We run foam-carving halls on a lot of sites, making boat plugs, stage sets and sculptures, and our own fitters keep the machines going. I need a floor-standing six-axis milling arm for them, 1,500 a year. It has to carry 150 kg, with the load's centre 240 mm beyond the tool flange and 270 mm off its axis, and reach 3,100 mm from the base axis to the wrist centre. It must work all the way round itself, a full 360°. I'd like 70°/s or more on the three big axes and 90°/s on the wrist axes, and it should come back to a point within ±0.3 mm. Fit it with a milling spindle of at least 7 kW that runs to 20,000 rpm. The tools we own bolt to an ISO 9409-1 flange with six M10 screws on a 160 mm circle, so keep that.

The control cabinet exists already: 400 V three-phase, 23.4 kW for the six axes together. Foam dust gets everywhere, so the arm and its boxes should be IP65. Our hall cranes limit the whole thing, milling gear included, to 1,700 kg.

When the power fails it must hold its pose with the load on. If the control goes wrong and one of the big axes runs into its end at full speed and load, only wear parts may suffer. The fitters need to check and change oil, cables and worn drive parts with the arm still bolted to the floor, and set the axes' zero again themselves. The cutters stand in a rack beside the base. Please put a hood over it, at least 750 mm long, carried by the base.

**Design reasoning**

## What the load does to six joints

Reach sets the links: 350 mm from A1 to the shoulder, a 1,250 mm link arm, then 1,500 mm along and 55 mm down to the wrist centre. 350 + 1,250 + √(1,500² + 55²) = 3,101 mm.

The flange lies 230 mm beyond the wrist centre, so the load's centre is √(470² + 270²) = 542 mm from it.

| Axis | Hardest steady load | Drive, rated / peak | Motor brake at the joint |
|---|---|---|---|
| A1 | none; it accelerates the mass | 4.4 / 11 kN m | holds against pushes |
| A2 | about 4.9 kN m after balancing | 4.9 / 12.25 | 70 N m × 215 = 15.1 |
| A3 | 150 × 9.81 × 2.04 = 3.0, plus about 1.5 of its own weight | 4.9 / 12.25 | 70 × 220 = 15.4 |
| A4, A5 | 150 × 9.81 × 0.542 = 0.80 | 1.2 / 3.0 | 18 × 162 = 2.9 or more |
| A6 | 150 × 9.81 × 0.27 = 0.40 | 0.65 / 1.6 | 18 × 97 = 1.7 |

Three 4.9 kW and three 2.9 kW servomotors use exactly the cabinet's 23.4 kW. At standstill the A2 motor gives 27 N m × 215 × 0.85 = 4.9 kN m. At 3,000 rpm it gives only 15.6 N m, so fast lifts at full stretch draw on short-time torque.

All six reducers are bought cycloidal units with preloaded output bearings. They carry the joints, and sit on pilots and flat faces of the castings; at A5 a ball bearing on the far side of the fork helps.

## Four choices that shape the arm

| Choice | Alternative | Why it loses |
|---|---|---|
| Coil-spring counterbalance on A2 | Drive alone | Stretched out, A2 sees about 10.7 kN m; a second motor breaks the 23.4 kW |
| | Counterweight | 6 kN m at 0.8 m takes some 765 kg, and the arm passes 2 t |
| | Gas cylinder | Its pressure needs checking and refilling |
| Wrist motors behind the elbow | Motors in the hand | 38 kg moved 1.7 m forward adds 0.6 kN m to A3, which then passes 4.9 |
| Aluminium link arm | Iron, same walls | It weighs some 2.6 times as much, and A2 has no torque to spare for that |
| Trailing A1 stop | Fixed lug | A lug and its stop have width, so the turn ends short of 360° |

## Balancing the shoulder

A rod pinned 183 mm from A2 pulls two nested springs together as the link arm tips. It is at dead centre when the arm stands upright, and 206 mm further out at 90°. The force rises from about 22 to 44 kN. At 90° its lever is 178 mm: 44 × 0.178 = 7.8 kN m.

Coils of 30 and 24 mm wire fit inside one another in a 306 mm barrel, which swings on trunnions between two 40 mm plates. A long guide with two bushes steers the rod and keeps the piston off the barrel.

## Stops that trail and crush

A1 travels ±185°. A rib under the column throws a rocker in the base over onto one of two polyurethane buffers, so the stop itself moves with the direction of travel.

A buffer takes about 10 J/cm³ and is then replaced. A1 brings an estimated 4.8 kJ; 90 mm across by 85 long takes 5.4. A2 brings 4.4 kJ; 80 by 100 takes 5.0. A3 brings roughly 1.2 kJ, and the arm's weight adds 4.5 kN m × 0.035 / 0.18 = 0.9 while the buffer gives way; 65 by 70 takes 2.3. At 40 long it would take 1.3, against 1.6. The longer one costs 20° of travel, which leaves A3 -199° to 55°.

The rocker turns on a 40 mm pin. By estimate an overrun loads it with up to 250 kN, and bends it with 250 × 0.11 / 8 = 3.4 kN m. That is 550 MPa, where 42CrMo4 of this size yields at about 750; a 25 mm pin would see 2,200.

## Driving the wrist through the arm

Three concentric shafts run forward: a 55 mm tube for A4, a 40 mm tube for A5 and a 20 mm bar for A6. The outer two are belted 2:1 from their motors. Bevel gears and two side belts carry A5 and A6 across the fork. The tubes float on splines, so the wrist slides on as one unit.

## Castings, plate and bar

At 1,500 a year, sand patterns and core boxes suit the large hollow pieces. They ask for draft, 3 mm of stock on most milled faces, and risers or chills at thick places.

| Pieces | Material | Process |
|---|---|---|
| Base frame, column, counterbalance barrel | ductile iron | sand cast, milled or turned |
| Link arm, arm housing, extension, wrist housing, fork, swing housing | aluminium A356, T6 | sand cast, milled or turned |
| Wrist cover, 6 mm wall | aluminium A356 | gravity die |
| Counterbalance brackets and caps | steel S355 | flame-cut, then bored or turned |
| Rod, pins, most wrist shafts | steel 42CrMo4 | turned or sawn, splined or ground |
| Springs | spring steel 51CrV4, as 42CrMo4 is too weak for their 770 MPa | hot-coiled, hardened, shot-peened |
| A1 gears | steel 16MnCr5 | hobbed, case-hardened |
| Base cover halves | ABS | thermoformed as one, parted |
| Boxes, lids, hood | steel or aluminium sheet | laser, brake |
| Spindle mount | aluminium 6061-T6 | cut, milled or turned |

Iron stays low, where its weight loads no lifting joint. Eight M24 anchors hold the foot. At an estimated tilting moment of 49 kN m the hardest-pulled one sees 4 × 49 / (8 × 0.92) = 27 kN.

Motors, reducers, bevel gears, belts, bearings, seals and the 8 kW, 24,000 rpm spindle are bought.

## Cables through a joint that turns more than once

The A1 motor stands beside the axis, which leaves room for a tube of 100 mm bore. Under the base the cables lie in a free coil on a sheet pan and wind up as A1 turns. The motor loom climbs inside the link arm; the spindle's supply climbs outside it. A hose loop in the elbow box feeds the wrist, and a retractor draws it back.

## Building it and mending it

Base, A1 reducer and column go up first, then the A2 drive, link arm and counterbalance, which is closed under a press. The arm follows with three of its motors and the tubes, then extension and wrist, then the A6 motor, and last spindle and cables.

For service, the base cover comes off in halves after two screws each. Three openings 190 mm wide then let a forearm reach the coil and the oil drain. The A2, A3 and A4 reducers are filled and drained through two plugs in the rim of each. Twelve screws free the wrist cover and bare its belts. Behind the elbow, the A5 belt needs the A5 and A6 motors off, and the A4 belt, which lies deeper, all three. Each axis has a gauge cartridge and a notch, so a fitter can set zero after changing a motor.

## Check against the brief

| Target | Verdict |
|---|---|
| 150 kg at 240 / 270 mm | To be tested. By estimate A3 to A6 have torque to spare, but A2 has none with the load at its worst side. Its balance has to be worked out again from the weighed pieces, and stronger springs fitted if it passes 4.9 kN m. Spindle and mount use about 40 kg of the 150 |
| Reach 3,100 mm | Met: 3,101 |
| Full turn | Met: 370° |
| 70 and 90°/s | Met: slowest 81 and 100; sustained fast lifts at full load to be tested, once the A2 motor's heating has been worked out for them |
| ±0.3 mm | To be tested; position is read at the motors only |
| Spindle | Met: 8 kW, 24,000 rpm |
| Flange; cabinet | Met: 160 mm circle, six M10; 400 V, 23.4 kW. The spindle's inverter, 380 V and 18 A, comes on top; the buyer has yet to be asked whether the cabinet has one |
| IP65 | Arm and junction box to be tested. Missed by the elbow box, though its terminal unit is IP65. The sliding hose and its reel must move out, so that a front wall, a gasket and fixed glands can close the box. Where the hose's loop can then lie, clear of the arm in every pose, has to be worked out. Missed too by the counterbalance: its 20 mm breather is open and its rod has no wiper, so it needs a dust filter and a wiper |
| 1,700 kg | Met: 1,360 kg was planned, and the pieces add up to about 1,490 with cables |
| Holds without power | Met by the brake sums, even without the springs. If both broke, A2 would see 10.7 kN m, or 10,700 / 215 = 50 N m at its motor. A 36 N m brake would let the arm fall; the one of 70 N m holds 15.1 kN m. A1 and A3 have the same motor, so one spare serves all three |
| Overrun | To be tested on A1, A2 and A3. By estimate their buffers take the energy if the motors are cut off. One still pushing at its peak would add 12.25 × 0.05 / 0.26 = 2.4 kJ at A2, so the cabinet must be shown to cut all three in time, even with the control at fault. A crushed A2 buffer also pushes with 40 MPa × 5,027 mm² = 201 kN. Whether the reducer's bearings, the castings and the anchors take that unharmed must be calculated before release |
| Service on the floor | Met for cables, belts, zero setting and the oil of the A1 gears, the A2 to A4 reducers and the wrist bevels. Motors unbolt from outside, with the arm propped; a reducer comes out once the parts beyond it are lifted off, and the foot stays anchored. For A4 the extension comes off the arm first, as the fork's screws are reached through it. Missed for the oil of the A5 and A6 reducers, which are sealed units without plugs. The rim of the A5 unit lies inside the swing housing, and a bearing fills that of the A6 unit, so ports and a way to reach them have to be worked out with their maker |
| Hood | Met: 880 mm |
| 1,500 a year | Not shown. The processes suit it, but the capacity of foundry, machines and assembly has to be worked out |

Other weak spots:
- A4 and A6 have no hard stops, only limits in the control. If those fail, the spindle hose winds up and can tear, so the cabinet's cut-off has to be proven for these two as well.
- Belts lie between the wrist brakes and their joints, so a torn belt lets go. The manual has the belts changed after the hours that their maker gives for this load, and the tool propped before anyone reaches under it.
- A stop on the brakes alone can load the A2 and A3 reducers with up to 15.4 kN m, against 12.25 at their peak. Cycloidal units commonly bear twice their peak in a rare shock; the maker must confirm it for these, and for A1.
- Near the ends of A5 the spindle can meet the fork; the control has to be set to bar those poses.
- The column's thick cheek ring and the edge of the arm's rear wall may hold shrinkage voids, so the first castings get an ultrasonic check.
- The springs' set and fatigue over time and the arm housing's earth path, through its motors, are still to be tested.

## Two needs it still misses

The model that follows has neither a closed elbow box, with the hose's loop outside it, nor a filter and wiper on the counterbalance, nor oil plugs on the A5 and A6 reducers. Both hold up its release.

design.py (build123d, millimetres) builds the pieces and their assembly, and ends with product, the parts list, where each made piece names the folder of its shop programs. Its other words: bodies: what moves as one, the first standing still; joins: how the copies of a body hold; joints: a tree, each at 0 in the pose drawn; holds_by: the pair that keeps a setting, or hand, or load; stops: copies that meet at the end of a range; loops: pins that close a linkage; couples: gears, screws, belts and cables; followers: pushed along until they touch; springs: their two ends; cables: drawn only; order: each copy with the way it comes from, and how far; show: about six seconds of the product at work; stands: false if it is held, hung or bolted down; mounted: what a wall, door or bench holds; pushed: stays until it is moved on; yearly: how many are made in a year; spec: the ratings, loads, sizes and flows of such a product; drives: what moves each axis; tools: tool points with their payload; harnesses: wires and cables with their ends, holds and runs, cut to length; tolerances: datums, sizes and fits that matter, by piece. Part 1 of 5:

FILE: design.py
"""Six-axis heavy arm, 150 kg at 3100 mm, with a milling spindle. Each casting is drawn in the frame of its link."""
import math
from bisect import bisect
from functools import cache
from itertools import accumulate
from typing import NamedTuple

from build123d import *

# ---------------------------------------------------------------- axes and pose
SHOULDER_X, SHOULDER_Z = 350, 750
LINK_LENGTH = 1250
ARM_LENGTH, ARM_DROP = 1500, 55
HAND_LENGTH = 230
POSE = {"A1": -90, "A2": -19, "A3": 39, "A4": 22.5, "A5": 22, "A6": -28}
TRAVEL = {"A1": (-185, 185), "A2": (-61, 90), "A3": (-199, 55), "A4": (-350, 350), "A5": (-125, 125), "A6": (-350, 350)}
STOCK = 3  # machining allowance on castings
PITCH = {3: 0.5, 4: 0.7, 5: 0.8, 6: 1, 8: 1.25, 10: 1.5, 12: 1.75, 16: 2, 20: 2.5, 24: 3}
CLEARANCE = {3: 3.4, 4: 4.5, 5: 5.5, 6: 6.6, 8: 9, 10: 11, 12: 13.5, 16: 17.5, 20: 22, 24: 26}
HEAD = {4: 7, 5: 8.5, 6: 10, 8: 13, 10: 16, 12: 18, 16: 24, 20: 30}  # ISO 4762
COUNTERBORE = {5: 10, 6: 11, 8: 15, 10: 18, 12: 20, 16: 26}
WASHER = {10: (10.5, 20, 2), 12: (13, 24, 2.5), 16: (17, 30, 3)}  # ISO 7089, hardened
LEAD_IN = 0.5
EDGE_BREAK = 0.3  # on cut edges that a hand meets
TIGHT, EASY, PILOT_PLAY = 0.02, -0.04, -0.16  # keyed hubs, sliding fits and large registers, on the shaft
RING_FIT, SMALL_RING_FIT = -0.03, -0.01  # seats of outer rings: N7 from 80 across in aluminium, else K7
NEEDLE_SEAT, RACEWAY = -0.02, -0.01  # drawn cups sit in N6 and run on h6
BUSH_WALL = 2
SHRUNK = 0.06  # hubs that drive by their fit alone
MOTOR_SHAFT_FIT, HUB_FIT = 0.01, 0.04  # k6 in F7: a hub slides on by hand, and no force goes through its shaft's bearings
SET_SCREW = 6  # M6 x 6
CORD, GLAND_DEPTH, GLAND_WIDTH, SEAL_LEAD_IN = 3, 2.3, 4, 1.5  # O-rings, squeezed by a fifth
SPLINE_MODULE, SPLINE_PLAY, SPLINE_LENGTH = 0.8, 0.04, 42  # involute, centred on their flanks
SPLINES = {"A3": 38, "A4": 60, "A5": 41, "A5 input": 22}  # teeth


# ---------------------------------------------------------------- features
class Seat(NamedTuple):
    """A milled face, bore or slot: its floor lies on the plane, and it is cleared to depth above it."""
    plane: Plane
    d: float
    depth: float
    length: float = 0
    points: tuple = ((0, 0),)
    fit: bool = False


class Holes(NamedTuple):
    """Drilled holes with their mouths on the plane; m and thread are the size and depth of the tapping."""
    plane: Plane
    points: list
    d: float
    depth: float
    m: float = 0
    thread: float = 0
    ream: bool = False
    pitch: float = 0  # of a fine thread


class Key(NamedTuple):
    """A parallel key, with the depths of its ways in shaft and hub."""
    width: float
    height: float
    length: float
    sunk: float
    hub: float


KEY_OF = {20: Key(6, 6, 22, 3.5, 2.8), 24: Key(8, 7, 30, 4, 3.3), 32: Key(10, 8, 30, 5, 3.3),  # DIN 6885-1
          35: Key(10, 6, 22, 3.7, 2.4), 40: Key(12, 6, 22, 3.9, 2.2)}  # DIN 6885-3, the low form, for hollow shafts


def facing(way, x=0, y=0, z=0, turn=0):
    """The plane through a point that looks along an axis, such as "-y"."""
    normal = Vector(*[(axis == way[1]) * (1 if way[0] == "+" else -1) for axis in "xyz"])
    across = Vector(0, 1, 0) if way[1] == "x" else Vector(1, 0, 0)
    return Plane((x, y, z), x_dir=across.rotate(Axis((0, 0, 0), normal), turn), z_dir=normal)


def flipped(plane):
    return Plane(plane.origin, x_dir=plane.x_dir, z_dir=-plane.z_dir)


def polar(r, angle):
    return r * math.cos(math.radians(angle)), r * math.sin(math.radians(angle))


def ring(r, count, start=0):
    return [polar(r, start + 360 * k / count) for k in range(count)]


def groups(r, count, step):
    """Three groups of screws, between the three cranks of a reducer."""
    return [polar(r, middle + step * (k - (count - 1) / 2)) for middle in (0, 120, 240) for k in range(count)]


def grid(xs, ys):
    return [(x, y) for x in xs for y in ys]


def tapped(plane, points, m, thread):
    return Holes(plane, points, round(m - PITCH[m] + 0.01, 1), thread + 3 * PITCH[m], m, thread)


def clear(plane, points, m, depth):
    return Holes(plane, points, CLEARANCE[m], depth + 1)


def set_screw_hole(bore, r, z):
    """Tapped from the radius r into the bore, opposite the keyway."""
    return Holes(facing("-x", -r, 0, z), ONE, SET_SCREW - PITCH[SET_SCREW], r - bore / 2 + 5, SET_SCREW, r - bore / 2 + 3)


def plug_hole(plane, depth=40, m=16, thread=16, pitch=1.5):
    return Holes(plane, ONE, m - pitch, depth, m, thread, pitch=pitch)


def sunk(plane, points, m, depth, above=0):
    return Seat(plane.offset(-depth), COUNTERBORE[m], depth + above, points=points)


def outline(points):
    """A face through (x, y) or (x, y, corner radius)."""
    with BuildSketch() as face:
        Polygon(*[p[:2] for p in points], align=None)
        for x, y, radius in (p for p in points if len(p) > 2):
            fillet(face.vertices().sort_by_distance((x, y, 0))[0], radius)
    return face.sketch


def mirrored(half):
    return [*half, *[(-x, *rest) for x, *rest in half[::-1]]]


def oblong(length, width, r):
    return [(x * length / 2, y * width / 2, r) for x, y in ((-1, -1), (1, -1), (1, 1), (-1, 1))]


def slot(d, length=0):
    with BuildSketch() as face:
        SlotCenterToCenter(length, d) if length else Circle(d / 2)
    return face.sketch


def prism(points, plane, height, mode=Mode.ADD):
    return extrude(plane * outline(points), height, dir=plane.z_dir, mode=mode)


def boss(plane, d, height, length=0, mode=Mode.ADD, draft=0):
    """A round or oblong boss that stands on the plane, and narrows by its draft."""
    if not draft:
        return extrude(plane * slot(d, length), height, dir=plane.z_dir, mode=mode)
    top = d - 2 * height * math.tan(math.radians(draft))
    if length:
        return loft([plane * slot(d, length), plane.offset(height) * slot(top, length)], ruled=True, mode=mode)
    return turned([(0, 0), (d / 2, 0), (top / 2, height), (0, height)], plane, mode)


def block(xs, ys, zs, mode=Mode.ADD, r=0):
    corners = [(xs[0], ys[0]), (xs[1], ys[0]), (xs[1], ys[1]), (xs[0], ys[1])]
    return prism([(*p, r) if r else p for p in corners], facing("+z", z=zs[0]), zs[1] - zs[0], mode)


def turned(points, plane=Plane.XY, mode=Mode.ADD):
    """Revolves (radius, height) about the plane's normal."""
    side = Plane(plane.origin, x_dir=plane.x_dir, z_dir=-plane.y_dir)
    return revolve(side * outline(points), Axis(plane.origin, plane.z_dir), mode=mode)


def contour(steps, side):
    """[z, d, z, d, ..., z] as (radius, z), with a lead-in on each edge; a pair for d is a cone, and side is 1 outside and -1 in a bore."""
    zs, points = steps[::2], []
    radii = [(d[0] / 2, d[1] / 2) if isinstance(d, tuple) else (d / 2, d / 2) for d in steps[1::2]]
    for k, (low, high) in enumerate(radii):
        for r, z, other, way in ((low, zs[k], k - 1, 1), (high, zs[k + 1], k + 1, -1)):
            rise = 0 if low != high else side * (r - radii[other][way > 0]) if 0 <= other < len(radii) else math.inf
            points += [(r - side * LEAD_IN, z), (r, z + way * LEAD_IN)][::way] if rise > LEAD_IN else [(r, z + way * (rise > 0))]
    return list(dict.fromkeys(points))


def stepped(outside, inside=None):
    """A turned body along z."""
    turned(contour(outside, 1) + (contour(inside, -1)[::-1] if inside else [(0, outside[-1]), (0, outside[0])]))


def machine(features):
    """Cuts seats and holes. Threads are plain, at the major diameter."""
    for f in features:
        with BuildPart(mode=Mode.PRIVATE) as tool:
            if isinstance(f, Seat):
                boss(Plane.XY, f.d, f.depth + 1, f.length)
            else:
                mouth = [(f.d / 2, -f.thread), (f.m / 2, -f.thread), (f.m / 2, 0.5)] if f.m else [(f.d / 2, 0.5)]
                turned([(0, 0.5), (0, -f.depth - 0.3 * f.d), (f.d / 2, -f.depth), *mouth])
        add([f.plane.location * Pos(*p) * tool.part for p in f.points], mode=Mode.SUBTRACT)


def lead_in(mouth, d, size=LEAD_IN, length=0):
    """Chamfers a round or oblong bore that opens on the plane."""
    boss(flipped(mouth.offset(0.5)), d + 2 * size + 1, size + 1, length, Mode.SUBTRACT, 45)


def keyway(d, z):
    key = KEY_OF[d]
    return Seat(facing("+x", d / 2 - key.sunk, 0, z, 90), key.width, key.sunk, key.length - key.width, fit=True)


def hub_keyway(bore, zs):
    key = KEY_OF[round(bore)]
    block((0, bore / 2 + key.hub), (-key.width / 2, key.width / 2), zs, Mode.SUBTRACT)


def half_gap(r, teeth, module, backlash=0):
    """Half the angle between two 20 degree involute teeth, at the radius r."""
    pitch = module * teeth / 2
    roll = [math.tan(a) - a for a in (math.acos(min(pitch * math.cos(math.radians(20)) / r, 1)), math.radians(20))]
    return math.degrees((math.pi * module / 2 + backlash) / (2 * pitch) + roll[0] - roll[1])


def spur_teeth(teeth, z0, z1, module=SPLINE_MODULE, backlash=SPLINE_PLAY):
    """Cuts the gaps of a wheel or a splined shaft; a tooth stands on +x."""
    pitch = module * teeth / 2
    base, root = pitch * math.cos(math.radians(20)), pitch - 1.25 * module

    def flank(r, side):
        return polar(r, side * half_gap(r, teeth, module, backlash))

    start = max(base, root)
    radii = [start + (pitch + 1.05 * module - start) * k / 4 for k in range(5)]
    with BuildSketch() as gap:
        with BuildLine():
            flanks = [Spline(*[flank(r, side) for r in radii]) for side in (1, -1)]
            Polyline(flanks[0] @ 1, (pitch + 2 * module, 0), flanks[1] @ 1)
            Polyline(flanks[0] @ 0, *[flank(root, side) for side in (1, -1) if root < base], flanks[1] @ 0)
        make_face()
    extrude([Pos(0, 0, z0) * Rot(0, 0, 360 * (k + 0.5) / teeth) * gap.face() for k in range(teeth)], z1 - z0, dir=(0, 0, 1), mode=Mode.SUBTRACT)


def spline_tip(name):
    return SPLINE_MODULE * (SPLINES[name] + 2)


def spline_bore(name):
    return round(SPLINE_MODULE * SPLINES[name]) - 1


def spline_outline(name):
    """The section of the broach for a splined socket."""
    teeth = SPLINES[name]
    radii = spline_bore(name) / 2 - 0.1, SPLINE_MODULE * teeth / 2, spline_tip(name) / 2 + 0.15
    return [polar(r, 360 * k / teeth + side * (180 / teeth - half_gap(r, teeth, SPLINE_MODULE))) for k in range(teeth) for side in (-1, 1) for r in radii[::-side]]


def spline_socket(name, z):
    prism(spline_outline(name), level(z), SPLINE_LENGTH, Mode.SUBTRACT)


def section(x, y0, y1, z0, z1, n, mid, slope):
    """A link's outline at x: n is 2 for an ellipse and 6 for nearly square; both halves lean in from the parting at mid."""
    y, half, edges = (y0 + y1) / 2, (y1 - y0) / 2, []
    for high in (z1 - mid, z0 - mid):
        lean = slope * abs(high)
        turns = [k * math.pi / 400 for k in range(401)]
        rise = [abs(math.sin(t)) ** (2 / n) if 0 < k < 400 else 0 for k, t in enumerate(turns)]
        fine = [(x, y + (half - lean * r) * math.copysign(abs(math.cos(t)) ** (2 / n), math.cos(t)), mid + high * r) for t, r in zip(turns, rise)]
        run = [0, *accumulate(math.dist(a, b) for a, b in zip(fine, fine[1:]))]
        spots = [(bisect(run, s := run[-1] * k / 12) - 1, s) for k in range(1, 12)]
        between = [[a + (b - a) * (s - run[i]) / (run[i + 1] - run[i]) for a, b in zip(fine[i], fine[i + 1])] for i, s in spots]
        ways = [Vector(0, -lean, way * high).normalized() * (run[-1] / 12) for way in (1, -1)]
        edges.append(Edge.make_spline([Vector(*p) for p in (fine[0], *between, fine[-1])], ways, parameters=list(range(13)), scale=False))
    return Wire(edges)


def even(rows, count=22):
    """Rows at even steps, on curves that pass through the given ones and never overshoot them."""
    steps = [math.hypot(b[0] - a[0], max(abs(v - u) for u, v in zip(a[1:5], b[1:5]))) for a, b in zip(rows, rows[1:])]
    rates = [[(v - u) / h for u, v in zip(a, b)] for a, b, h in zip(rows, rows[1:], steps)]
    slopes = [rates[0], *([2 * p * q / (p + q) if p * q > 0 else 0 for p, q in zip(a, b)] for a, b in zip(rates, rates[1:])), rates[-1]]
    for i in range(count):
        s, k = i * sum(steps) / (count - 1), 0
        while k < len(steps) - 1 and s > steps[k]:
            s, k = s - steps[k], k + 1
        t, h = s / steps[k], steps[k]
        yield [(1 + 2 * t) * (1 - t) ** 2 * a + t * (1 - t) ** 2 * h * p + t * t * (3 - 2 * t) * b + t * t * (t - 1) * h * q
               for a, b, p, q in zip(rows[k], rows[k + 1], slopes[k], slopes[k + 1])]


def flowing(rows, plane, wall=0, ends=None, draft=1.5):
    """A smooth body along the plane's x through rows (x, y0, y1, z0, z1, n, mid); with wall, the room in it between ends."""
    if wall:
        near = [(rows[max(k - 1, 0)], rows[min(k + 1, len(rows) - 1)]) for k in range(len(rows))]
        rows = [[r[0], *(r[i] + wall * math.hypot(1, (b[i] - a[i]) / (b[0] - a[0])) * (1 if i % 2 else -1) for i in range(1, 5)), *r[5:]]
                for r, (a, b) in zip(rows, near)]
        rows[0][0], rows[-1][0] = ends
    return Solid.make_loft([plane * section(*r, math.tan(math.radians(draft))) for r in even(rows)])


class Tray(NamedTuple):
    """Bent sheet by its outside sizes, its floor on z = 0; sides gives each flange's height. The inner radius is one thickness."""
    length: float
    width: float
    t: float
    sides: dict
    holes: list = []
    corner: float = 0  # radius of the floor's corners where no flange stands

    def reach(self, side):
        return (self.length if side[1] == "x" else self.width) / 2

    def flat(self, side):
        """How far the flat of the floor goes toward that side."""
        return self.reach(side) - 2 * self.t * (side in self.sides)

    def floor(self):
        corners = (("-x", "-y"), ("+x", "-y"), ("+x", "+y"), ("-x", "+y"))
        return [(*(int(side[0] + "1") * self.flat(side) for side in pair), *([self.corner] if self.corner and not self.sides.keys() & pair else [])) for pair in corners]

    def span(self, side):
        """Where a flange begins and ends, one thickness short of the next flange's bend."""
        other = "y" if side[1] == "x" else "x"
        return [way * (self.flat(sign + other) - self.t * (sign + other in self.sides)) for way, sign in ((-1, "-"), (1, "+"))]


def bent_flange(tray, side, brushed):
    t, height, out, (low, high), edge = tray.t, tray.sides[side], facing(side).z_dir, tray.span(side), tray.flat(side)
    middle = (Vector(0, 1) if side[1] == "x" else Vector(1, 0)) * ((low + high) / 2)
    with BuildPart() as flange:
        with BuildSketch(Plane(middle, x_dir=out, z_dir=out.cross(Vector(0, 0, 1)))):
            with BuildLine():
                CenterArc((edge, 2 * t), 2 * t, -90, 90)
                Polyline((edge + 2 * t, 2 * t), (edge + 2 * t, height), (edge + t, height), (edge + t, 2 * t))
                CenterArc((edge, 2 * t), t, -90, 90)
                Line((edge, 0), (edge, t))
            make_face()
        extrude(amount=(high - low) / 2, both=True)
        if brushed:
            bend_lines = flange.faces().filter_by(GeomType.CYLINDER).edges().filter_by(GeomType.LINE)
            chamfer((flange.edges() - bend_lines).filter_by(lambda e: e.length > 1.1 * t), EDGE_BREAK)
    return flange.part


def folded(tray, brushed=False):
    with BuildPart() as sheet:
        prism(tray.floor(), Plane.XY, tray.t)
        for side in ("+x", "-x", "+y", "-y"):
            if brushed and side not in tray.sides:
                chamfer(sheet.faces().sort_by(Axis((0, 0, 0), facing(side).z_dir))[-1].edges().filter_by(Plane.XY), EDGE_BREAK)
        for side in tray.sides:
            add(bent_flange(tray, side, brushed))
        machine(tray.holes)
    return sheet.part


def lathed(outside, inside=None, cuts=()):
    with BuildPart() as piece:
        stepped(outside, inside)
        machine(cuts)
    return piece.part


def splined(name, zs, outside, inside=None, cuts=()):
    with BuildPart() as shaft:
        stepped(outside, inside)
        machine(cuts)
        spur_teeth(SPLINES[name], *zs)
    return shaft.part


def plate(points, t, cuts):
    with BuildPart() as piece:
        prism(points, Plane.XY, t)
        machine(cuts)
    return piece.part


def brushed_plate(points, t, cuts):
    with BuildPart() as piece:
        prism(points, Plane.XY, t)
        chamfer(piece.edges().filter_by(Plane.XY), EDGE_BREAK)
        machine(cuts)
    return piece.part


def level(z):
    return Plane.XY.offset(z)


ONE = [(0, 0)]
UPRIGHT = Plane((0, 0, 0), x_dir=(0, 0, 1), z_dir=(0, 1, 0))  # rows are (z, x0, x1, y0, y1)


# ---------------------------------------------------------------- bought units
class Motor(NamedTuple):
    square: float
    length: float
    pilot: float
    circle: float
    m: int
    shaft: float
    hole: float
    centre: tuple
    flange: float = 14
    nose: float = 5
    shaft_length: float = 58

    @property
    def screws(self):
        return ring(self.circle / 2, 4, 45)

    @property
    def bore(self):
        return self.shaft + HUB_FIT

    @property
    def centre_hole(self):
        """DIN 332-2, in the end of the shaft."""
        return tapped(level(self.shaft_length), ONE, *self.centre)

    def socket(self, side):
        """The mouth of the power (1) or resolver (-1) socket."""
        return self.square / 2 + 16, 20 * side, -0.7 * self.length


MAIN_MOTOR = Motor(190, 270, 180, 215, 12, 32, 14.5, (12, 28))  # IEC 60072 flange FF215
WRIST_MOTOR = Motor(145, 205, 130, 165, 10, 24, 12, (8, 19))  # IEC 60072 flange FF165


def make_motor_housing(m):
    half, notch, back = m.square / 2, m.screws[0][0] - HEAD[m.m] / 2 - 4, -m.length
    with BuildPart() as housing:
        block((-half, half), (-half, half), (back + 40, 0), r=10)
        with Locations(*[(x, y, back / 2 - m.flange) for x, y in grid((-half, half), (-half, half))]):
            Box(2 * (half - notch), 2 * (half - notch), m.length, mode=Mode.SUBTRACT)
        prism([(*p, 12) for p in ring(half, 8, 22.5)], level(back), 40)
        boss(level(back - 8), 36, 8)
        boss(Plane.XY, m.pilot + PILOT_PLAY, m.nose)
        bore, seat = m.shaft / 2 + 4.05, m.shaft / 2 + 20
        turned([(0, m.nose), (bore, m.nose), (bore, -4), (seat, -4), (seat, -20), (half - 16, -20), (half - 16, back + 52), (seat, back + 52),
                (seat, back + 36), (bore + 4, back + 36), (bore + 4, back + 32), (32, back + 32), (32, back + 8), (0, back + 8)], mode=Mode.SUBTRACT)
        boss(level(m.nose - 1), m.shaft + 24, 1, mode=Mode.SUBTRACT)  # the shaft's shoulder stands proud of its seal
        for side in (1, -1):
            boss(facing("-x", *m.socket(side)), 26, 17)
        machine([Holes(Plane.XY, m.screws, m.hole, m.flange + 1)])
    return housing.part


def make_motor_stator(m):
    return make_ring(m.square / 2 + 2, m.square - 32, m.length - 114)


def make_motor_brake(m):
    return make_ring(m.shaft + 9, m.square - 34, 38)


def make_motor_resolver(m):
    return make_ring(m.shaft + 9, 64, 20)


def make_motor_bearing(m):
    return make_ring(m.shaft + 8.04, m.shaft + 40, 16)


def make_motor_rotor(m):
    key, key_end = KEY_OF[m.shaft], m.shaft_length - 6
    with BuildPart() as rotor:
        stepped([11 - m.length, m.shaft + 8, 96 - m.length, m.square / 2, -20.1, m.shaft + 8, m.nose, m.shaft + MOTOR_SHAFT_FIT, m.shaft_length])
        block((0, m.shaft / 2 + key.height - key.sunk), (-key.width / 2, key.width / 2), (key_end - key.length, key_end))
        machine([m.centre_hole])
    return rotor.part


class Reducer(NamedTuple):
    """A cycloidal unit: its case bears on z = 0, and its carrier stands out toward +z."""
    d: float
    flange: float
    pilot: float
    pilot_length: float
    carrier: float
    height: float
    case_m: int
    case_screws: list
    case_sink: float
    out_m: int
    out_screws: list
    input_d: float


A1_GEAR = Reducer(482, 66, 410, 40, 390, 89, 16, ring(224, 16, 11.25), 17, 16, groups(172, 5, 11.5), 150)
A2_GEAR = Reducer(460, 65, 390, 30, 370, 82, 16, ring(212, 16, 11.25), 17, 16, groups(105, 5, 18), 64)
A3_GEAR = Reducer(325, 62, 270, 20, 250, 75, 12, ring(149, 16, 11.25), 13, 16, groups(100, 5, 18), 56)
A4_GEAR = Reducer(240, 42, 190, 20, 176, 60, 8, ring(110, 12), 0, 10, groups(68, 3, 24), 66)
A5_GEAR = Reducer(240, 34, 190, 20, 176, 52, 8, ring(110, 12, 15), 0, 10, groups(62, 3, 24), 40)
A6_GEAR = Reducer(194, 26, 156, 20, 144, 46, 8, ring(88, 12, 15), 0, 10, ring(60, 6), 44)
CENTRE_GEAR_SCREWS = ring(67, 6)


def oil_ports(g, low):
    """Two seats for plugs in a case's rim, between its screws and its main bearings: one to drain it, and one opposite to fill it."""
    return [Plane((*polar(g.d / 2 - 1, angle), (g.flange - g.pilot_length) / 2), x_dir=(0, 0, 1), z_dir=polar(1, angle)) for angle in (low, low - 180)]


OIL_PORTS = {"A2": oil_ports(A2_GEAR, 270), "A3": oil_ports(A3_GEAR, 315), "A4": oil_ports(A4_GEAR, 285)}  # A3 itself turns its plug down
A1_DRAIN = plug_hole(facing("-z", *polar(135, 240), 1 - A1_GEAR.pilot_length), A1_GEAR.height + A1_GEAR.pilot_length)  # down a pillar of the carrier
A4_NOSE, A4_SINK = 8.8, 19  # the carrier's pilot, which shuts the bevel shaft's bearing into the fork, and the depth of its screw heads


def main_bearings(g):
    return 6 - g.pilot_length, g.flange - 18


def make_reducer_case(g, cuts=()):
    with BuildPart() as case:
        stepped([-g.pilot_length, g.pilot + PILOT_PLAY, 0, g.d, g.flange], [-g.pilot_length, g.carrier + 1, g.flange])
        for z in main_bearings(g):
            boss(level(z), g.carrier + 7, 12, mode=Mode.SUBTRACT)
        boss(level(g.flange - 5), g.carrier + 10, 5, mode=Mode.SUBTRACT)
        machine([clear(level(g.flange), g.case_screws, g.case_m, g.flange), *cuts])
        if g.case_sink:
            machine([sunk(level(g.flange), g.case_screws, g.case_m, g.case_sink)])
    return case.part


def make_reducer_bearing(g):  # angular contact, preloaded
    return make_ring(g.carrier - 8, g.carrier + 7, 12)


def make_reducer_carrier(g, cuts=(), through=0):
    back, r = 1 - g.pilot_length, g.input_d / 2 + 0.05
    with BuildPart() as carrier:
        stepped([back, g.carrier + PILOT_PLAY, g.height, *([80 + RING_FIT + 2 * EASY, g.height + A4_NOSE] if g is A4_GEAR else [])])
        for z in main_bearings(g):
            add(Pos(0, 0, z - 0.03) * make_ring(g.carrier - 8.06, g.d, 12.06), mode=Mode.SUBTRACT)
        turned([(0, back), (r, back), (r, -0.05), (r + 6, -0.05), (r + 6, 12.05), (r, 12.05), (r, g.flange + 1), (0, g.flange + 1)], mode=Mode.SUBTRACT)
        if through:
            boss(Plane.XY, through, 2 * g.height, mode=Mode.SUBTRACT)
        if g is A4_GEAR:
            machine([clear(facing("-z", z=back), g.out_screws, g.out_m, g.height - back), sunk(facing("-z", z=back), g.out_screws, g.out_m, A4_SINK)])
        else:
            machine([tapped(level(g.height), g.out_screws, g.out_m, 2 * g.out_m), *cuts])
    return carrier.part


class Input(NamedTuple):
    """A reducer's input gear, driven by its stub or in its bore, through a spline or a key."""
    start: float
    stub: tuple = ()
    bore: tuple = ()
    spline: str = ""
    key: int = 0
    end: float = 0
    holes: tuple = ()


def splined_input(name, start=-19):
    return Input(start, bore=(start, spline_bore(name), start + SPLINE_LENGTH), spline=name)


def make_reducer_input(g, drive):
    with BuildPart() as gear:
        stepped([*drive.stub, drive.start, g.input_d, 0, g.input_d + 12, 12, g.input_d, drive.end or g.flange])
        for low, d, high in zip(drive.bore[::2], drive.bore[1::2], drive.bore[2::2]):
            boss(level(low), d, high - low, mode=Mode.SUBTRACT)
        if drive.spline and drive.stub:
            spur_teeth(SPLINES[drive.spline], drive.stub[0], drive.start - 1)
        elif drive.spline:
            spline_socket(drive.spline, drive.start)
        elif drive.key and drive.stub:
            add(keyway(drive.key, drive.stub[0] + 14).plane.location * make_key(KEY_OF[drive.key]))
        elif drive.key:
            hub_keyway(drive.key, drive.bore[::2])
        machine(drive.holes)
    return gear.part


def make_ring(bore, d, width):
    with BuildPart() as piece:
        with BuildSketch():
            Circle(d / 2)
            Circle(bore / 2, mode=Mode.SUBTRACT)
        extrude(amount=width)
    return piece.part


def make_o_ring(root, length=0):
    """It lies in a round or oblong groove, and is drawn unsqueezed."""
    path = slot(root + CORD, length).wire()
    with BuildPart() as cord:
        sweep(Plane(path @ 0, z_dir=path % 0) * slot(CORD), path)
    return cord.part


def make_wrapped_bush(bore, length):
    """ISO 3547, drawn as sold: pressed into its H7 seat, it closes to 0.03 over its size."""
    return make_ring(bore + 0.11, bore + 2 * BUSH_WALL + 0.08, length)


def make_spacer(bore, d, length, slotted):
    with BuildPart() as piece:
        add(make_ring(bore + 0.2, d, length))
        if slotted:
            hub_keyway(bore, (0, length))
            add(make_ring(bore + 8, d, 1), mode=Mode.SUBTRACT)  # clear of the motor's nose
    return piece.part


def make_cap_screw(m, length):
    with BuildPart() as screw:
        turned([(0, -length), (m / 2 - 0.6, -length), (m / 2, 0.6 - length), (m / 2, 0), (HEAD[m] / 2, 0), (HEAD[m] / 2, 0.9 * m), (0.44 * HEAD[m], m), (0, m)])
        flats = {4: 3, 5: 4, 6: 5, 8: 6, 10: 8, 12: 10, 16: 14, 20: 17}[m]
        prism(ring(flats / math.sqrt(3), 6), level(0.45 * m), m, Mode.SUBTRACT)
    return screw.part


def make_pan_screw(d, length, head, height, point=0.6):
    with BuildPart() as screw:
        turned([(0, -length), (max(d / 2 - point, 0.4), -length), (d / 2, point - length), (d / 2, 0), (head / 2, 0), (head / 2, 0.3 * height), (head / 4, height), (0, height)])
        prism(ring(d / 3, 6), level(0.4 * height), height, Mode.SUBTRACT)
    return screw.part


def make_nut(flats, height, d):
    with BuildPart() as nut:
        prism(ring(flats / math.sqrt(3), 6), Plane.XY, height)
        boss(Plane.XY, d, height, mode=Mode.SUBTRACT)
    return nut.part


def make_lock_nut(flats, height, d):  # ISO 7040
    with BuildPart() as nut:
        add(make_nut(flats, height, d))
        turned([(d / 2, height), (0.47 * flats, height), (0.4 * flats, 4 * height / 3), (d / 2, 4 * height / 3)])
    return nut.part


def make_set_screw():
    with BuildPart() as screw:
        stepped([-SET_SCREW, SET_SCREW, 0])
        prism(ring(3 / math.sqrt(3), 6), level(-2.4), 3, Mode.SUBTRACT)
    return screw.part


COLLAR = ([0, 32, 14], [0, 20.03, 14])  # DIN 705 A20
COLLAR_HOLE = set_screw_hole(20, 16, 7)


def make_key(size):
    with BuildPart() as key:
        boss(Plane.XY, size.width, size.height, size.length - size.width)
    return key.part


EYE_M, EYE_SHANK = 20, 30  # DIN 580


def eye_hole(plane):
    return tapped(plane, ONE, EYE_M, EYE_SHANK + 4)


def make_eye_bolt(collar, wire):
    with BuildPart() as bolt:
        stepped([-EYE_SHANK, EYE_M, 0, collar, wire - 3])
        with Locations(Location((0, 0, 19 + wire), (90, 0, 0))):
            Torus(20 + wire / 2, wire / 2)
    return bolt.part


def make_screw_plug(m, dipstick=0):  # DIN 908
    with BuildPart() as plug:
        stepped([*([-dipstick, 4] if dipstick else []), -12, m, 0, m + 5, 3])
        prism(ring(m / 2 / math.sqrt(3), 6), level(-4.5), 8, Mode.SUBTRACT)
    return plug.part


def make_drain_valve():
    with BuildPart() as valve:
        stepped([-12, 16, 2, 14, 26])
        prism(ring(22 / math.sqrt(3), 6), Plane.XY, 8)
    return valve.part


class Buffer(NamedTuple):
    """Polyurethane of 95 Shore A on a steel stud, under a steel cap where it is struck by less than its face.
    Crushed to half its length it presses with some 40 MPa, has taken 10 J a cm3, and is then replaced."""
    d: float
    length: float
    m: int = 12
    stud: float = 14
    cap: float = 0

    @property
    def height(self):
        return self.length + self.cap

    def hole(self, plane):
        return tapped(plane, ONE, self.m, self.stud + 3)


# At full load, reach and speed A1 brings 4.8 kJ, and A2 4.4, with their rotors and the arm's weight; their buffers take 5.4 and 5.0
BUFFERS = {"A1": Buffer(90, 85, cap=12), "A2": Buffer(80, 100, cap=8), "A3": Buffer(65, 70), "A5": Buffer(50, 24, 8, 8)}


def make_buffer(b):
    with BuildPart() as buffer:
        turned([(0, -b.stud), (b.m / 2, -b.stud), (b.m / 2, 0), (b.d / 2, 0), (b.d / 2, b.height, 3), (0, b.height)])
    return buffer.part


BELT_PITCH, BELT_WIDTH, BELT_BACK, PULLEY_WIDTH, PULLEY_HUB = 8, 20, 1.55, 24, 44  # HTD 8M
MOTOR_TEETH, SHAFT_TEETH, WRIST_TEETH = 22, 44, 32
MOTOR_STEP = 161.5  # between the wrist motors, for a belt of 74 teeth


def pitch_radius(teeth):
    return teeth * BELT_PITCH / (2 * math.pi)


PULLER_HOLES = tapped(level(PULLEY_WIDTH), ring(28, 2, 90), 6, 12)  # in the wrist's pulleys


def pulley_holes(teeth, bore, hub=0):
    lock = set_screw_hole(bore, PULLEY_HUB / 2, PULLEY_WIDTH + 7) if hub else set_screw_hole(bore, pitch_radius(teeth), PULLEY_WIDTH / 2)
    return [lock, PULLER_HOLES] if teeth == WRIST_TEETH else [lock]


def make_pulley(teeth, bore, flanged, hub=0):
    """One of each pair has no flanges, so that the belt slides on. The largest has no keyway, as it is shrunk on."""
    r = pitch_radius(teeth) - 0.69
    with BuildPart() as pulley:
        with BuildSketch():
            Circle(r)
            with PolarLocations(r, teeth):
                Polygon((0.3, 3.1), (-3.5, 1.7), (-3.5, -1.7), (0.3, -3.1), align=None, mode=Mode.SUBTRACT)
        extrude(amount=PULLEY_WIDTH)
        if hub:
            boss(level(PULLEY_WIDTH), PULLEY_HUB, hub)
        if flanged:
            for z in (0, PULLEY_WIDTH - 1.5):
                boss(level(z), 2 * r + 7, 1.5)
        if teeth < SHAFT_TEETH:
            hub_keyway(bore, (0, PULLEY_WIDTH + hub))
        boss(Plane.XY, bore, PULLEY_WIDTH + hub, mode=Mode.SUBTRACT)
        machine(pulley_holes(teeth, bore, hub))
    return pulley.part


ROLLER_D, ROLLER_HUB, ROLLER_THROW, ROLLER_GRIP = 85, 45, 8, 13  # 85 is the least for a roller on the back of an 8M belt
ROLLER_WIDTH = PULLEY_WIDTH - 3.2


def make_roller_hub():
    top, screw = level(PULLEY_WIDTH), [(-ROLLER_THROW, 0)]
    with BuildPart() as hub:
        stepped([0, ROLLER_HUB + 3, 1.5, ROLLER_HUB, PULLEY_WIDTH - 1.5, ROLLER_HUB + 3, PULLEY_WIDTH])
        machine([clear(top, screw, 10, PULLEY_WIDTH), sunk(top, screw, 10, PULLEY_WIDTH - ROLLER_GRIP)])
        prism(ring(6 / math.sqrt(3), 6), facing("-z", 12, 0, PULLEY_WIDTH), 8, Mode.SUBTRACT)  # for the key that turns it
    return hub.part


def make_roller():
    with BuildPart() as roller:
        add(make_ring(ROLLER_HUB + 0.06, ROLLER_D, ROLLER_WIDTH))
        for z in (0, ROLLER_WIDTH - 8):
            add(Pos(0, 0, z) * make_ring(ROLLER_HUB + 17, ROLLER_D - 6, 8), mode=Mode.SUBTRACT)
    return roller.part


def make_belt(*wheels):
    """Anticlockwise round wheels (x, y, radius of the cord), the first of them at the origin and furthest to -x; a roller on its back has a negative radius."""
    spans = list(zip(wheels, wheels[1:] + wheels[:1]))
    leaves = [math.degrees(math.atan2(b[1] - a[1], b[0] - a[0]) - math.acos((a[2] - b[2]) / math.dist(a[:2], b[:2]))) for a, b in spans]

    def loop(out):
        def on(wheel, angle):
            return Vector(wheel[:2]) + polar(wheel[2] + out, angle)

        with BuildLine() as line:
            for k, (wheel, ahead) in enumerate(spans):
                wrap = (leaves[k] - leaves[k - 1]) % math.copysign(360, wheel[2])
                ThreePointArc(*[on(wheel, leaves[k] - wrap * share) for share in (1, 0.5, 0)])
                Line(on(wheel, leaves[k]), on(ahead, leaves[k]))
        return line.wire()

    cord, inside = loop(0), []
    count, first = round(cord.length / BELT_PITCH), cord.param_at_point((-wheels[0][2], 0, 0))
    inward = Vector(0, 0, -cord.tangent_at(first).Y)
    for k in range(count):
        for along, depth in ((-2.8, 0.69), (-1.4, 3.8), (1.4, 3.8), (2.8, 0.69)):
            u = (first + k / count + along / cord.length) % 1
            inside.append(cord.position_at(u) + inward.cross(cord.tangent_at(u)) * depth)
    with BuildPart() as belt:
        extrude(Face(loop(BELT_BACK), [Wire.make_polygon(inside)]), BELT_WIDTH, dir=(0, 0, 1))
    return belt.part


MITRE_MODULE, MITRE_TEETH, MITRE_BACK, MITRE_FRONT = 3, 24, 55, 28


def mitre_hole(bore):
    return set_screw_hole(bore, 26, 6.5 - MITRE_BACK)


def make_mitre_gear(bore, fit):
    """The apex of its pitch cone is the origin; the teeth stand a quarter pitch off the keyway, so that a pair meshes. Their Zerol curve is drawn straight"""
    m, cone, r = MITRE_MODULE, MITRE_MODULE * MITRE_TEETH / math.sqrt(2), (bore + fit) / 2

    def at(height, share=1):
        return share * (cone + height) / math.sqrt(2), share * (height - cone) / math.sqrt(2)

    flank = [(-1.25 * m, 1.1), (-0.6 * m, 1.8), (0, 2.45), (0.5 * m, 3.2), (1.15 * m, 4.4)]  # height, half gap
    gap = flank + [(h, -w) for h, w in flank[::-1]]
    cutter = Solid.make_loft([Wire.make_polygon([(at(h, s)[0], w * s, at(h, s)[1]) for h, w in gap]) for s in (0.66, 1.05)], True)
    with BuildPart() as gear:
        turned([(r, -MITRE_BACK), (26, -MITRE_BACK), (26, at(-8)[1]), at(-8), at(m), at(m, 0.72), (23.2, -MITRE_FRONT - 1), (22, -MITRE_FRONT), (r, -MITRE_FRONT)])
        with PolarLocations(0, MITRE_TEETH, 90 / MITRE_TEETH):
            add(cutter, mode=Mode.SUBTRACT)
        hub_keyway(bore, (-MITRE_BACK, 0))
        machine([mitre_hole(bore)])
    return gear.part


class Clamp(NamedTuple):
    """A polyamide block clamp; it stands on z = 0 and the cable runs along x. Its cap is screwed down once the cable lies in its foot."""
    bore: float
    centre: float
    pitch: float
    length: float
    tilt: float = 0
    guide: bool = False  # in one piece, smooth and wide, so that the conduit slides in it

    @property
    def grip(self):
        """The height under the heads of its M6 screws."""
        return 19 if self.guide else 5 * math.ceil(self.centre / 5) + 9

    @property
    def eye(self):
        return Pos(0, 0, self.centre) * Rot(0, -self.tilt, 0)

    @property
    def screws(self):
        return [(0, -self.pitch / 2), (0, self.pitch / 2)]


CONDUIT_CLAMP = Clamp(68, 45, 88, 36)
HOSE_CLAMP = CONDUIT_CLAMP._replace(bore=48, centre=54)
CONDUIT_GUIDE = Clamp(80, 90, 104, 36, 18, guide=True)
HOSE_GUIDE = CONDUIT_CLAMP._replace(guide=True)
LOOM_CLAMP = Clamp(32, 24, 46, 30)
CABLE_CLAMP = Clamp(24, 20, 38, 30)
TOOL_CLAMP = Clamp(46, 30, 62, 30)


def make_clamp(c, keep=None):
    half, top = c.pitch / 2 + 8, max(c.centre, c.grip)
    with BuildPart() as clamp:
        end = facing("+x", -c.length / 2)
        prism([(-half, 0), (half, 0), (half, top, 2), (-half, top, 2)], end, c.length)
        boss(Plane(c.eye * end.location), c.pitch - 2, c.length)
        boss(Plane(c.eye * end.location).offset(-c.length), c.bore, 3 * c.length, mode=Mode.SUBTRACT)
        machine([clear(level(c.grip), c.screws, 6, c.grip), Seat(level(c.grip), 11, 2 * c.centre, points=c.screws)])
        if keep:
            split(bisect_by=level(c.centre), keep=keep)
    return clamp.part


# ---------------------------------------------------------------- mastering
# A resolver repeats with each turn of its motor. So each axis has a cartridge, whose pin a dial gauge presses into a notch on the other link at zero.
LONG_GAUGE, SHORT_GAUGE, GAUGE_GAP = 35, 18, 2  # from a cartridge's seat to the tip of its pin, and from there to the notch
NOTCH, NOTCH_SHANK, NOTCH_POST_HEIGHT = 2, 8, 72  # a 90 degree vee along x
NOTCH_PIN = [-24, NOTCH_SHANK + 0.03, 0]
NOTCH_POST = [-NOTCH_POST_HEIGHT - 14, NOTCH_PIN[1], -NOTCH_POST_HEIGHT, 15, 0]
HOLDER, HOLDER_FOOT, HOLDER_STEP = (62, 20, 25), 26, 8  # it stands on a reducer's case, and reaches along x over the next link
HOLDER_SCREWS, HOLDER_GAUGE = [(-19, 0), (-7, 0)], facing("+z", 27, 0, HOLDER[2])
HOLDER_RELIEF = Seat(facing("-z", HOLDER_FOOT, 0, HOLDER_STEP, 90), 2 * HOLDER_FOOT, HOLDER_STEP, HOLDER[1] + 4)


def gauge_hole(seat, wall):
    return tapped(seat, ONE, 8, 13)._replace(depth=wall + 2)


def notch_seat(gauge, reach=LONG_GAUGE):
    """Where the top of the notch lies under a cartridge."""
    return gauge.offset(-reach - GAUGE_GAP)


def notch_hole(top, pin=NOTCH_POST, proud=NOTCH_POST_HEIGHT):
    return Holes(top.offset(-proud), ONE, NOTCH_SHANK, 1 - pin[0] - proud, ream=True)


def holder_seat(g, angle):
    return Plane((*polar(g.d / 2 - 1, angle), g.flange), x_dir=(0, 0, 1), z_dir=polar(1, angle))


def holder_cuts(seat):
    return [Seat(seat, HOLDER[1] + 12, 2, 100), tapped(seat, HOLDER_SCREWS, 5, 12)]


A4_HOLDER, A6_HOLDER = holder_seat(A4_GEAR, 75), holder_seat(A6_GEAR, 30)
HOLDER_HOLES = [sunk(level(HOLDER[2]), HOLDER_SCREWS, 5, 5), clear(level(HOLDER[2]), HOLDER_SCREWS, 5, HOLDER[2]), gauge_hole(HOLDER_GAUGE, HOLDER[2] - HOLDER_STEP)]


def make_gauge_cartridge(reach):
    return lathed([-reach, 3, 4 - reach, 6, -10, 8, 0, 17, 8, 13, 14])


def notched(steps):
    with BuildPart() as pin:
        stepped(steps)
        prism([(0, -NOTCH), (2 * NOTCH, NOTCH), (-2 * NOTCH, NOTCH)], facing("+x", -10), 20, Mode.SUBTRACT)
    return pin.part


def make_notch_pin():
    return notched(NOTCH_PIN)


def make_notch_post():
    return notched(NOTCH_POST)


def make_gauge_holder():
    return plate([(x + HOLDER[0] / 2 - HOLDER_FOOT, y) for x, y, _ in oblong(*HOLDER)], HOLDER[2], [HOLDER_RELIEF, *HOLDER_HOLES])


# ---------------------------------------------------------------- base; its rear is -x
FOOT_R, FOOT_RIM, DECK_Z, FOOT_SIDE, FOOT_REAR = 500, 38, 101, 478, -427
PEDESTAL_Z, CEILING_Z = 235, 76  # the deck over the ceiling bears a tilting moment of 49 kN m
ANCHOR_R, ANCHOR_STEP, ANCHOR_Z = 458, 110, 40
ANCHOR_PADS = [facing("+z", *polar(ANCHOR_R, a), ANCHOR_Z, a + 90) for a in (45, 135, 225, 315)]
ANCHORS = [(-ANCHOR_STEP / 2, 0), (ANCHOR_STEP / 2, 0)]
DRAINS = ring(300, 4, 45)  # also hold the casting on the machine
CABLE_PORT_Y = 60
JUNCTION = Plane((FOOT_REAR, 112, 108), x_dir=(0, -1, 0), z_dir=(-1, 0, 0))
ENTRY_AT, ENTRY = (JUNCTION.origin.Y - CABLE_PORT_Y, -54), (216, 76, 14)  # the split frame that seals and grips the cables
ENTRY_SCREWS, ENTRY_BORES = grid((-100, 100), (-28, 28)), {"base loom": (0, 32), "base motors": (36, 24), "base spindle": (-36, 24)}
JUNCTION_SCREWS = [(ENTRY_AT[0] + x, ENTRY_AT[1] + y) for x, y in ENTRY_SCREWS]
EARTH_STUD, EARTH_NUT = (-74, -54), 6.8
POST_Y, POST, POST_FOOT, POST_SCREWS = -100, 60, 8, [(0, -28), (0, -76)]
PIN_PADS = [facing("+z", 0, side * ANCHOR_R, ANCHOR_Z, side * 90) for side in (1, -1)]  # for the pins that locate it on the floor
# A1 turns further than once round, so its stop trails: a rib under the column throws a rocker over, onto one buffer or the other
ROCKER_X, ROCKER_Z, ROCKER_T, ROCKER_TILT, ROCKER_REACH, ROCKER_BORE, ROCKER_LUG = 276, 142, 30, 22, 145, 40, 40
ROCKER_LUGS = [ROCKER_X + side * (ROCKER_T + ROCKER_LUG + 2) / 2 for side in (-1, 1)]
ROCKER_PIN = [0, ROCKER_BORE + 2 * EASY, 64, ROCKER_BORE + 2 * TIGHT, 100]
ROCKER_PIVOT = facing("+x", ROCKER_LUGS[1] + ROCKER_LUG / 2, 0, ROCKER_Z)
A1_BUFFER_SEATS = [facing("+z", ROCKER_X, side * ROCKER_REACH, DECK_Z) for side in (1, -1)]
ROCKER_SOLE = DECK_Z + BUFFERS["A1"].height - ROCKER_Z  # thrown over, an arm lies flat on its buffer
ROCKER_HALF = [(30, -34, 26), *[(*tuple(Vector(u, ROCKER_SOLE + v).rotate(Axis.Z, ROCKER_TILT))[:2], 6) for u, v in ((90, 0), (174, 0), (174, 16))], (30, 154, 12), (11, 244, 8)]
ROCKER_OUTLINE = mirrored(ROCKER_HALF)
ROCKER_HOLES = [Holes(level(ROCKER_T), ONE, ROCKER_BORE, ROCKER_T + 2, ream=True)]
PAN_OUTLINE, PAN_Z, PAN_SCREWS = oblong(700, 700, 250), 6, ring(350, 4, 45)  # the coiled cables slide on this sheet
# Under the cover, three openings between ribs let a forearm in, to lay, check and change the coiled cables and to drain A1
HATCHES, HATCH_WIDTH, HATCH_R, HATCH_TOP, HATCH_RIB = (90, 180, 270), 190, 380, 165, 24
DRUM_R, DRUM_TOP_R, DRUM_FLAT = 436, 386, 30
DRUM_WALL = 4.2  # what forming leaves of a 6 mm sheet
DRUM_Z = DECK_Z + 1  # the cover hangs clear of the cast deck
DRUM_HEIGHT = PEDESTAL_Z + A1_GEAR.flange + DRUM_WALL - DRUM_Z
DRUM_SLOPE, DRUM_SCREW_Z = (DRUM_R - DRUM_TOP_R) / DRUM_HEIGHT, 20
DRUM_SEATS = {side: [Plane((*polar(DRUM_R - DRUM_SLOPE * DRUM_SCREW_Z, side * a), DRUM_Z + DRUM_SCREW_Z), x_dir=polar(1, side * a + 90), z_dir=(*polar(1, side * a), DRUM_SLOPE))
                     for a in (8, 116)] for side in (1, -1)}  # each half is screwed to two lugs
A1_ZERO_ANGLE = -22.5
A1_ZERO = polar(230, A1_ZERO_ANGLE)
BASE_BOTTOM = [Seat(facing("-z"), 2 * FOOT_R + 20, STOCK)]
BASE_TOP = [Seat(level(PEDESTAL_Z), 510, STOCK), Seat(level(PEDESTAL_Z - 62), A1_GEAR.pilot, 62, fit=True)]
BASE_PADS = [Seat(pad, 76, STOCK + 4, ANCHOR_STEP, [(0, -12)]) for pad in ANCHOR_PADS]
BASE_DRAINS = [Holes(level(DECK_Z), DRAINS, 9, DECK_Z - CEILING_Z + 2)]
BASE_HOLES = [tapped(level(PEDESTAL_Z), A1_GEAR.case_screws, 16, 30), *[clear(pad, ANCHORS, 24, ANCHOR_Z) for pad in ANCHOR_PADS],
              *[Holes(pad, ONE, 20, ANCHOR_Z + 2, ream=True) for pad in PIN_PADS], tapped(facing("-z", z=PAN_Z), PAN_SCREWS, 6, 14),
              tapped(JUNCTION, JUNCTION_SCREWS, 6, 16), tapped(JUNCTION, [EARTH_STUD], 8, 16), tapped(facing("-x", FOOT_REAR, POST_Y), POST_SCREWS, 10, 23),
              Holes(ROCKER_PIVOT, ONE, ROCKER_BORE, ROCKER_PIN[-1] + 10, ream=True), *map(BUFFERS["A1"].hole, A1_BUFFER_SEATS),
              *[tapped(seat.offset(-DRUM_WALL), ONE, 6, 13) for seats in DRUM_SEATS.values() for seat in seats]]

@cache
def base_core():
    with BuildPart() as hollow:
        turned([(0, -5), (475, -5), (473, 32, 20), (436, CEILING_Z, 20), (228, CEILING_Z, 24), (225, 165, 20), (203, 188, 10), (202, 250), (0, 250)])
        prism([(-600, -9), (-394, -9), (-390, 99), (-600, 99)], facing("-y", y=400), 800, Mode.SUBTRACT)
        for side in (1, -1):
            prism([(side * (FOOT_SIDE - 18), -9), (side * 600, -9), (side * 600, 99), (side * (FOOT_SIDE - 22), 99)], facing("+x", -300), 600, Mode.SUBTRACT)
        for pad in ANCHOR_PADS:
            boss(flipped(Plane(pad.location * Pos(0, -12, 50))), 122, 74, ANCHOR_STEP, Mode.SUBTRACT, 3)
            for spot in ANCHORS:  # a foot under each nut
                boss(flipped(Plane(pad.location * Pos(*spot))), 54, ANCHOR_Z + 9, mode=Mode.SUBTRACT, draft=3)
        for pad in PIN_PADS:
            boss(flipped(Plane(pad.location * Pos(20, 0, 50))), 86, 98, 40, Mode.SUBTRACT, 3)
        for spot in PAN_SCREWS:
            boss(facing("-z", *spot, CEILING_Z + 1), 30, CEILING_Z + 1 - PAN_Z, mode=Mode.SUBTRACT, draft=3)
        prism([(-86, -9), (86, -9), (82, CEILING_Z, 12), (-82, CEILING_Z, 12)], facing("+x", -440, CABLE_PORT_Y), 60)
        for seat in A1_BUFFER_SEATS:
            angle = math.degrees(math.atan2(seat.origin.Y, seat.origin.X))
            boss(facing("-z", *polar(365, angle), CEILING_Z + 14, -angle), 160, 30, 110, Mode.SUBTRACT, 45)
        with BuildPart(mode=Mode.PRIVATE) as hatch:
            extrude(facing("+z", HATCH_R - 120, 0, CEILING_Z - 4) * outline(oblong(240, HATCH_WIDTH, 45)), HATCH_TOP - CEILING_Z + 4, taper=2)
            fillet(hatch.faces().sort_by(Axis.Z)[-1].edges(), 30)
        add([Rot(0, 0, angle) * hatch.part for angle in HATCHES])
    return hollow.part


@cache
def base_skin():
    with BuildPart() as skin:
        turned([(0, -STOCK), (FOOT_R, -STOCK), (FOOT_R - 1, FOOT_RIM, 14), (446, DECK_Z, 14), (248, DECK_Z, 10), (244, PEDESTAL_Z + STOCK), (0, PEDESTAL_Z + STOCK)])
        for side in (1, -1):
            prism([(side * FOOT_SIDE, -9), (side * 600, -9), (side * 600, 99), (side * (FOOT_SIDE - 4), 99)], facing("+x", -300), 600, Mode.SUBTRACT)
        block((FOOT_REAR - 9, -370), (-140, 200), (-STOCK, DECK_Z))
        block((-600, FOOT_REAR), (-400, 400), (-9, 200), Mode.SUBTRACT)
        for pad in ANCHOR_PADS:
            boss(flipped(Plane(pad.location * Pos(0, -12, STOCK + 64))), 84, 64, ANCHOR_STEP, Mode.SUBTRACT, 3)
        for pad in PIN_PADS:
            boss(flipped(Plane(pad.location * Pos(24, 0, 64))), 56, 64, 40, Mode.SUBTRACT, 3)
        for x in ROCKER_LUGS:
            boss(facing("+z", x, 0, DECK_Z - 1, 90), ROCKER_LUG, 90, 50, draft=1.5)
        for angle, y in grid(HATCHES, (-HATCH_WIDTH / 2 - 16, HATCH_WIDTH / 2 + 16)):
            loft([Rot(0, 0, angle) * Pos((200 + reach) / 2, y, z) * outline(oblong(reach - 200, width, 5))
                  for z, reach, width in ((DECK_Z - 1, 398, HATCH_RIB), (PEDESTAL_Z - 10, 226, HATCH_RIB - 6))], ruled=True)
        for seat in sum(DRUM_SEATS.values(), []):
            loft([Plane(seat.from_local_coords((0, h, -DRUM_WALL - 0.2)), x_dir=seat.x_dir, z_dir=(0, 0, 1)) * Pos(0, depth / 2) * outline(oblong(width, depth, 3))
                  for h, width, depth in ((-23, 24, 38), (12, 22, 27))], ruled=True)
    return skin.part


def base_casting():
    with BuildPart() as casting:
        add(base_skin())
        add(base_core(), mode=Mode.SUBTRACT)
    return casting.part


def machined(casting, *cuts):
    with BuildPart() as piece:
        add(casting)
        machine(sum(cuts, []))
    return piece.part


def make_base_frame():
    return machined(base_casting(), BASE_BOTTOM, BASE_TOP, BASE_PADS, BASE_DRAINS, BASE_HOLES)


def make_stop_rocker():
    return plate(ROCKER_OUTLINE, ROCKER_T, ROCKER_HOLES)


def make_rocker_pin():
    return lathed(ROCKER_PIN)


# The cover is parted along x, so that its halves slide out sideways from under the column
DRUM_SEAM, DRUM_UNDER = 1, DRUM_HEIGHT - DRUM_WALL - 1
DRUM_CUTS = [Seat(level(DRUM_UNDER), 424, DRUM_WALL + 1), Seat(facing("+z", ROCKER_X, 0, DRUM_UNDER, 90), ROCKER_T + 14, DRUM_WALL + 1, 300),
             Seat(facing("+z", A1_ZERO[0] + 20, 0, DRUM_UNDER, 90), 62, DRUM_WALL + 1, -2 * A1_ZERO[1])]
DRUM_HOLES = {side: [Holes(Plane(Pos(0, 0, -DRUM_Z) * seat.location), ONE, 8, DRUM_WALL + 1) for seat in seats] for side, seats in DRUM_SEATS.items()}  # room to grow when warm


def drum(inset, below=0):
    with BuildPart() as solid:
        r, top = DRUM_R - inset * math.hypot(1, DRUM_SLOPE), DRUM_HEIGHT - inset
        turned([(0, -below), (r + DRUM_SLOPE * below, -below), (r - DRUM_SLOPE * top, top), (0, top)], facing("+z", turn=180))
        split(bisect_by=Plane((DRUM_FLAT - r, 0, 0), z_dir=(1, 0, -0.2)))
        fillet(solid.faces().sort_by(Axis.Z)[-1].edges(), 12 - inset)
    return solid.part


def make_left_base_cover():
    with BuildPart() as cover:
        add(drum(0))
        add(drum(DRUM_WALL), mode=Mode.SUBTRACT)
        machine(DRUM_CUTS + DRUM_HOLES[1])
        split(bisect_by=facing("+y", y=DRUM_SEAM / 2))
    return cover.part


def make_right_base_cover():
    with BuildPart() as cover:
        mirror(make_left_base_cover(), about=Plane.XZ)
    return cover.part


SHEET, PILOT_HOLE, SCREW_HOLE = 2, 3.3, 5  # for 4.2 tapping screws
PAN_HOLES = clear(level(SHEET), PAN_SCREWS, 6, SHEET)
BOARD, BOARD_T, BOARD_AT, BOARD_HOLES = (170, 80), 1.6, (60, 48), grid((-80, 80), (-35, 35))
CABINET_SOCKETS = {"motor": (16, -52, 50), "spindle": (16, 16, 40), "data": (20, 72, 20), "air": (-26, 66, 16)}  # place and hole in the box's end
JUNCTION_DEPTH, JUNCTION_END, JUNCTION_LIP, JUNCTION_WIDTH = 120, 163, 18, 200  # the ends are welded in all round; their lips take the lid's screws outside the seal
FOAM, FOAM_FITTED = 3, 2
JUNCTION_ENDS = [Plane((side * JUNCTION_END, 0, (JUNCTION_DEPTH + SHEET) / 2), x_dir=(0, 0, 1), z_dir=(side, 0, 0)) for side in (-1, 1)]
LIP_SCREW, LIP_SCREWS = 11, (-75, 0, 75)
JUNCTION_LID_SCREWS = grid((-JUNCTION_END - LIP_SCREW, JUNCTION_END + LIP_SCREW), LIP_SCREWS)
JUNCTION_BOX = Tray(2 * (JUNCTION_END + JUNCTION_LIP), JUNCTION_WIDTH, SHEET, dict.fromkeys(("+y", "-y"), JUNCTION_DEPTH), [
    clear(level(SHEET), JUNCTION_SCREWS, 6, SHEET), clear(level(SHEET), [EARTH_STUD], 8, SHEET), Seat(level(-1), 52, 3, 116, [ENTRY_AT]),
    Holes(facing("+z", *BOARD_AT, SHEET), BOARD_HOLES, 4.2, 3)])
END_PLATE = Tray(JUNCTION_DEPTH - SHEET, JUNCTION_WIDTH - 2 * SHEET, SHEET, {"+x": JUNCTION_LIP},
                 [Holes(facing("+x", (JUNCTION_DEPTH - SHEET) / 2, 0, LIP_SCREW), grid(LIP_SCREWS, [0]), PILOT_HOLE, 3)], SHEET)
SOCKET_PLATE = END_PLATE._replace(holes=END_PLATE.holes + [Seat(level(-1), d, 3, points=[(x, y)]) for x, y, d in CABINET_SOCKETS.values()])
JUNCTION_LID = Tray(JUNCTION_BOX.length + 8, JUNCTION_WIDTH + 12, SHEET, dict.fromkeys(("+x", "-x", "+y", "-y"), 16), [Holes(level(SHEET), JUNCTION_LID_SCREWS, SCREW_HOLE, 3)])
LID_GASKET = oblong(JUNCTION_BOX.length, JUNCTION_WIDTH + 4, 3), oblong(2 * JUNCTION_END - 10, JUNCTION_WIDTH - 20, 6)
LID_GASKET_HOLES = Holes(level(FOAM), JUNCTION_LID_SCREWS, SCREW_HOLE, FOAM + 1)


def make_cable_pan():
    return plate(PAN_OUTLINE, SHEET, [PAN_HOLES])


def make_junction_box():
    return folded(JUNCTION_BOX, brushed=True)


def make_junction_end_plate():
    return folded(END_PLATE)


def make_junction_socket_plate():
    return folded(SOCKET_PLATE)


def make_junction_lid():
    return folded(JUNCTION_LID, brushed=True)


def make_junction_lid_gasket():
    with BuildPart() as gasket:
        prism(LID_GASKET[0], Plane.XY, FOAM)
        prism(LID_GASKET[1], Plane.XY, FOAM, Mode.SUBTRACT)
        machine([LID_GASKET_HOLES])
    return gasket.part


def make_entry_frame_half():  # the slit grommets of a bundle are drawn as one bore
    with BuildPart() as frame:
        prism(oblong(*ENTRY[:2], 6), Plane.XY, ENTRY[2])
        machine([clear(level(ENTRY[2]), ENTRY_SCREWS, 6, ENTRY[2]), *[Seat(Plane.XY, d, ENTRY[2], points=[(x, 0)]) for x, d in ENTRY_BORES.values()]])
        split(bisect_by=facing("-y"))
    return frame.part


def make_resolver_board():
    with BuildPart() as board:
        block((-BOARD[0] / 2, BOARD[0] / 2), (-BOARD[1] / 2, BOARD[1] / 2), (0, BOARD_T))
        machine([Holes(level(BOARD_T), BOARD_HOLES, 3.2, 2)])
    return board.part


def make_panel_socket(hole):
    return lathed([-10, hole, 0, hole + 10, 5, hole + 2, 32])


STRUT, STRUT_WALL, STRUT_LENGTH, STRUT_RISE, STRUT_ROLL = 50, 6, 900, 1, 33
STRUT_AT = Pos(FOOT_REAR - POST / 2 - 15, POST_Y, 252) * Rot(0, 0, 90) * Rot(0, -STRUT_RISE, 0) * Rot(-STRUT_ROLL, 0, 0)
STRUT_START, HOOD_START, HOOD_LENGTH, HOOD_WIDTH, HOOD_T = -45, 525, 880, 195, 3
HOOD_SCREWS = [(x, 0) for x in (580, 700, 820)]
POST_HOLES = [Holes(facing("-x", -POST / 2), POST_SCREWS, COUNTERBORE[10], STRUT_WALL + 1), clear(facing("-x", -POST / 2), POST_SCREWS, 10, POST)]
POST_AT = Pos(FOOT_REAR - POST / 2, POST_Y)
POST_TOP = Plane(POST_AT.inverse() * STRUT_AT * Pos(0, 0, -STRUT / 2))
HOOD = Tray(HOOD_LENGTH, HOOD_WIDTH, HOOD_T, dict.fromkeys(("+x", "-x", "+y", "-y"), 118),
            [clear(facing("+y", -HOOD_LENGTH / 2 - HOOD_START, HOOD_WIDTH / 2, 92), HOOD_SCREWS, 6, HOOD_T)])
STRUT_HOLES = [tapped(facing("+y", y=STRUT / 2), HOOD_SCREWS, 6, STRUT_WALL + 3)]


def square_tube(plane, size, wall, length):
    for half, r, mode in ((size / 2, 2 * wall, Mode.ADD), (size / 2 - wall, wall, Mode.SUBTRACT)):
        prism([(*p, r) for p in ring(half * math.sqrt(2), 4, 45)], plane, length, mode)


def make_rack_post():
    with BuildPart() as post:
        square_tube(level(POST_FOOT), POST, STRUT_WALL, 300)
        split(bisect_by=POST_TOP, keep=Keep.BOTTOM)
        machine(POST_HOLES)
    return post.part
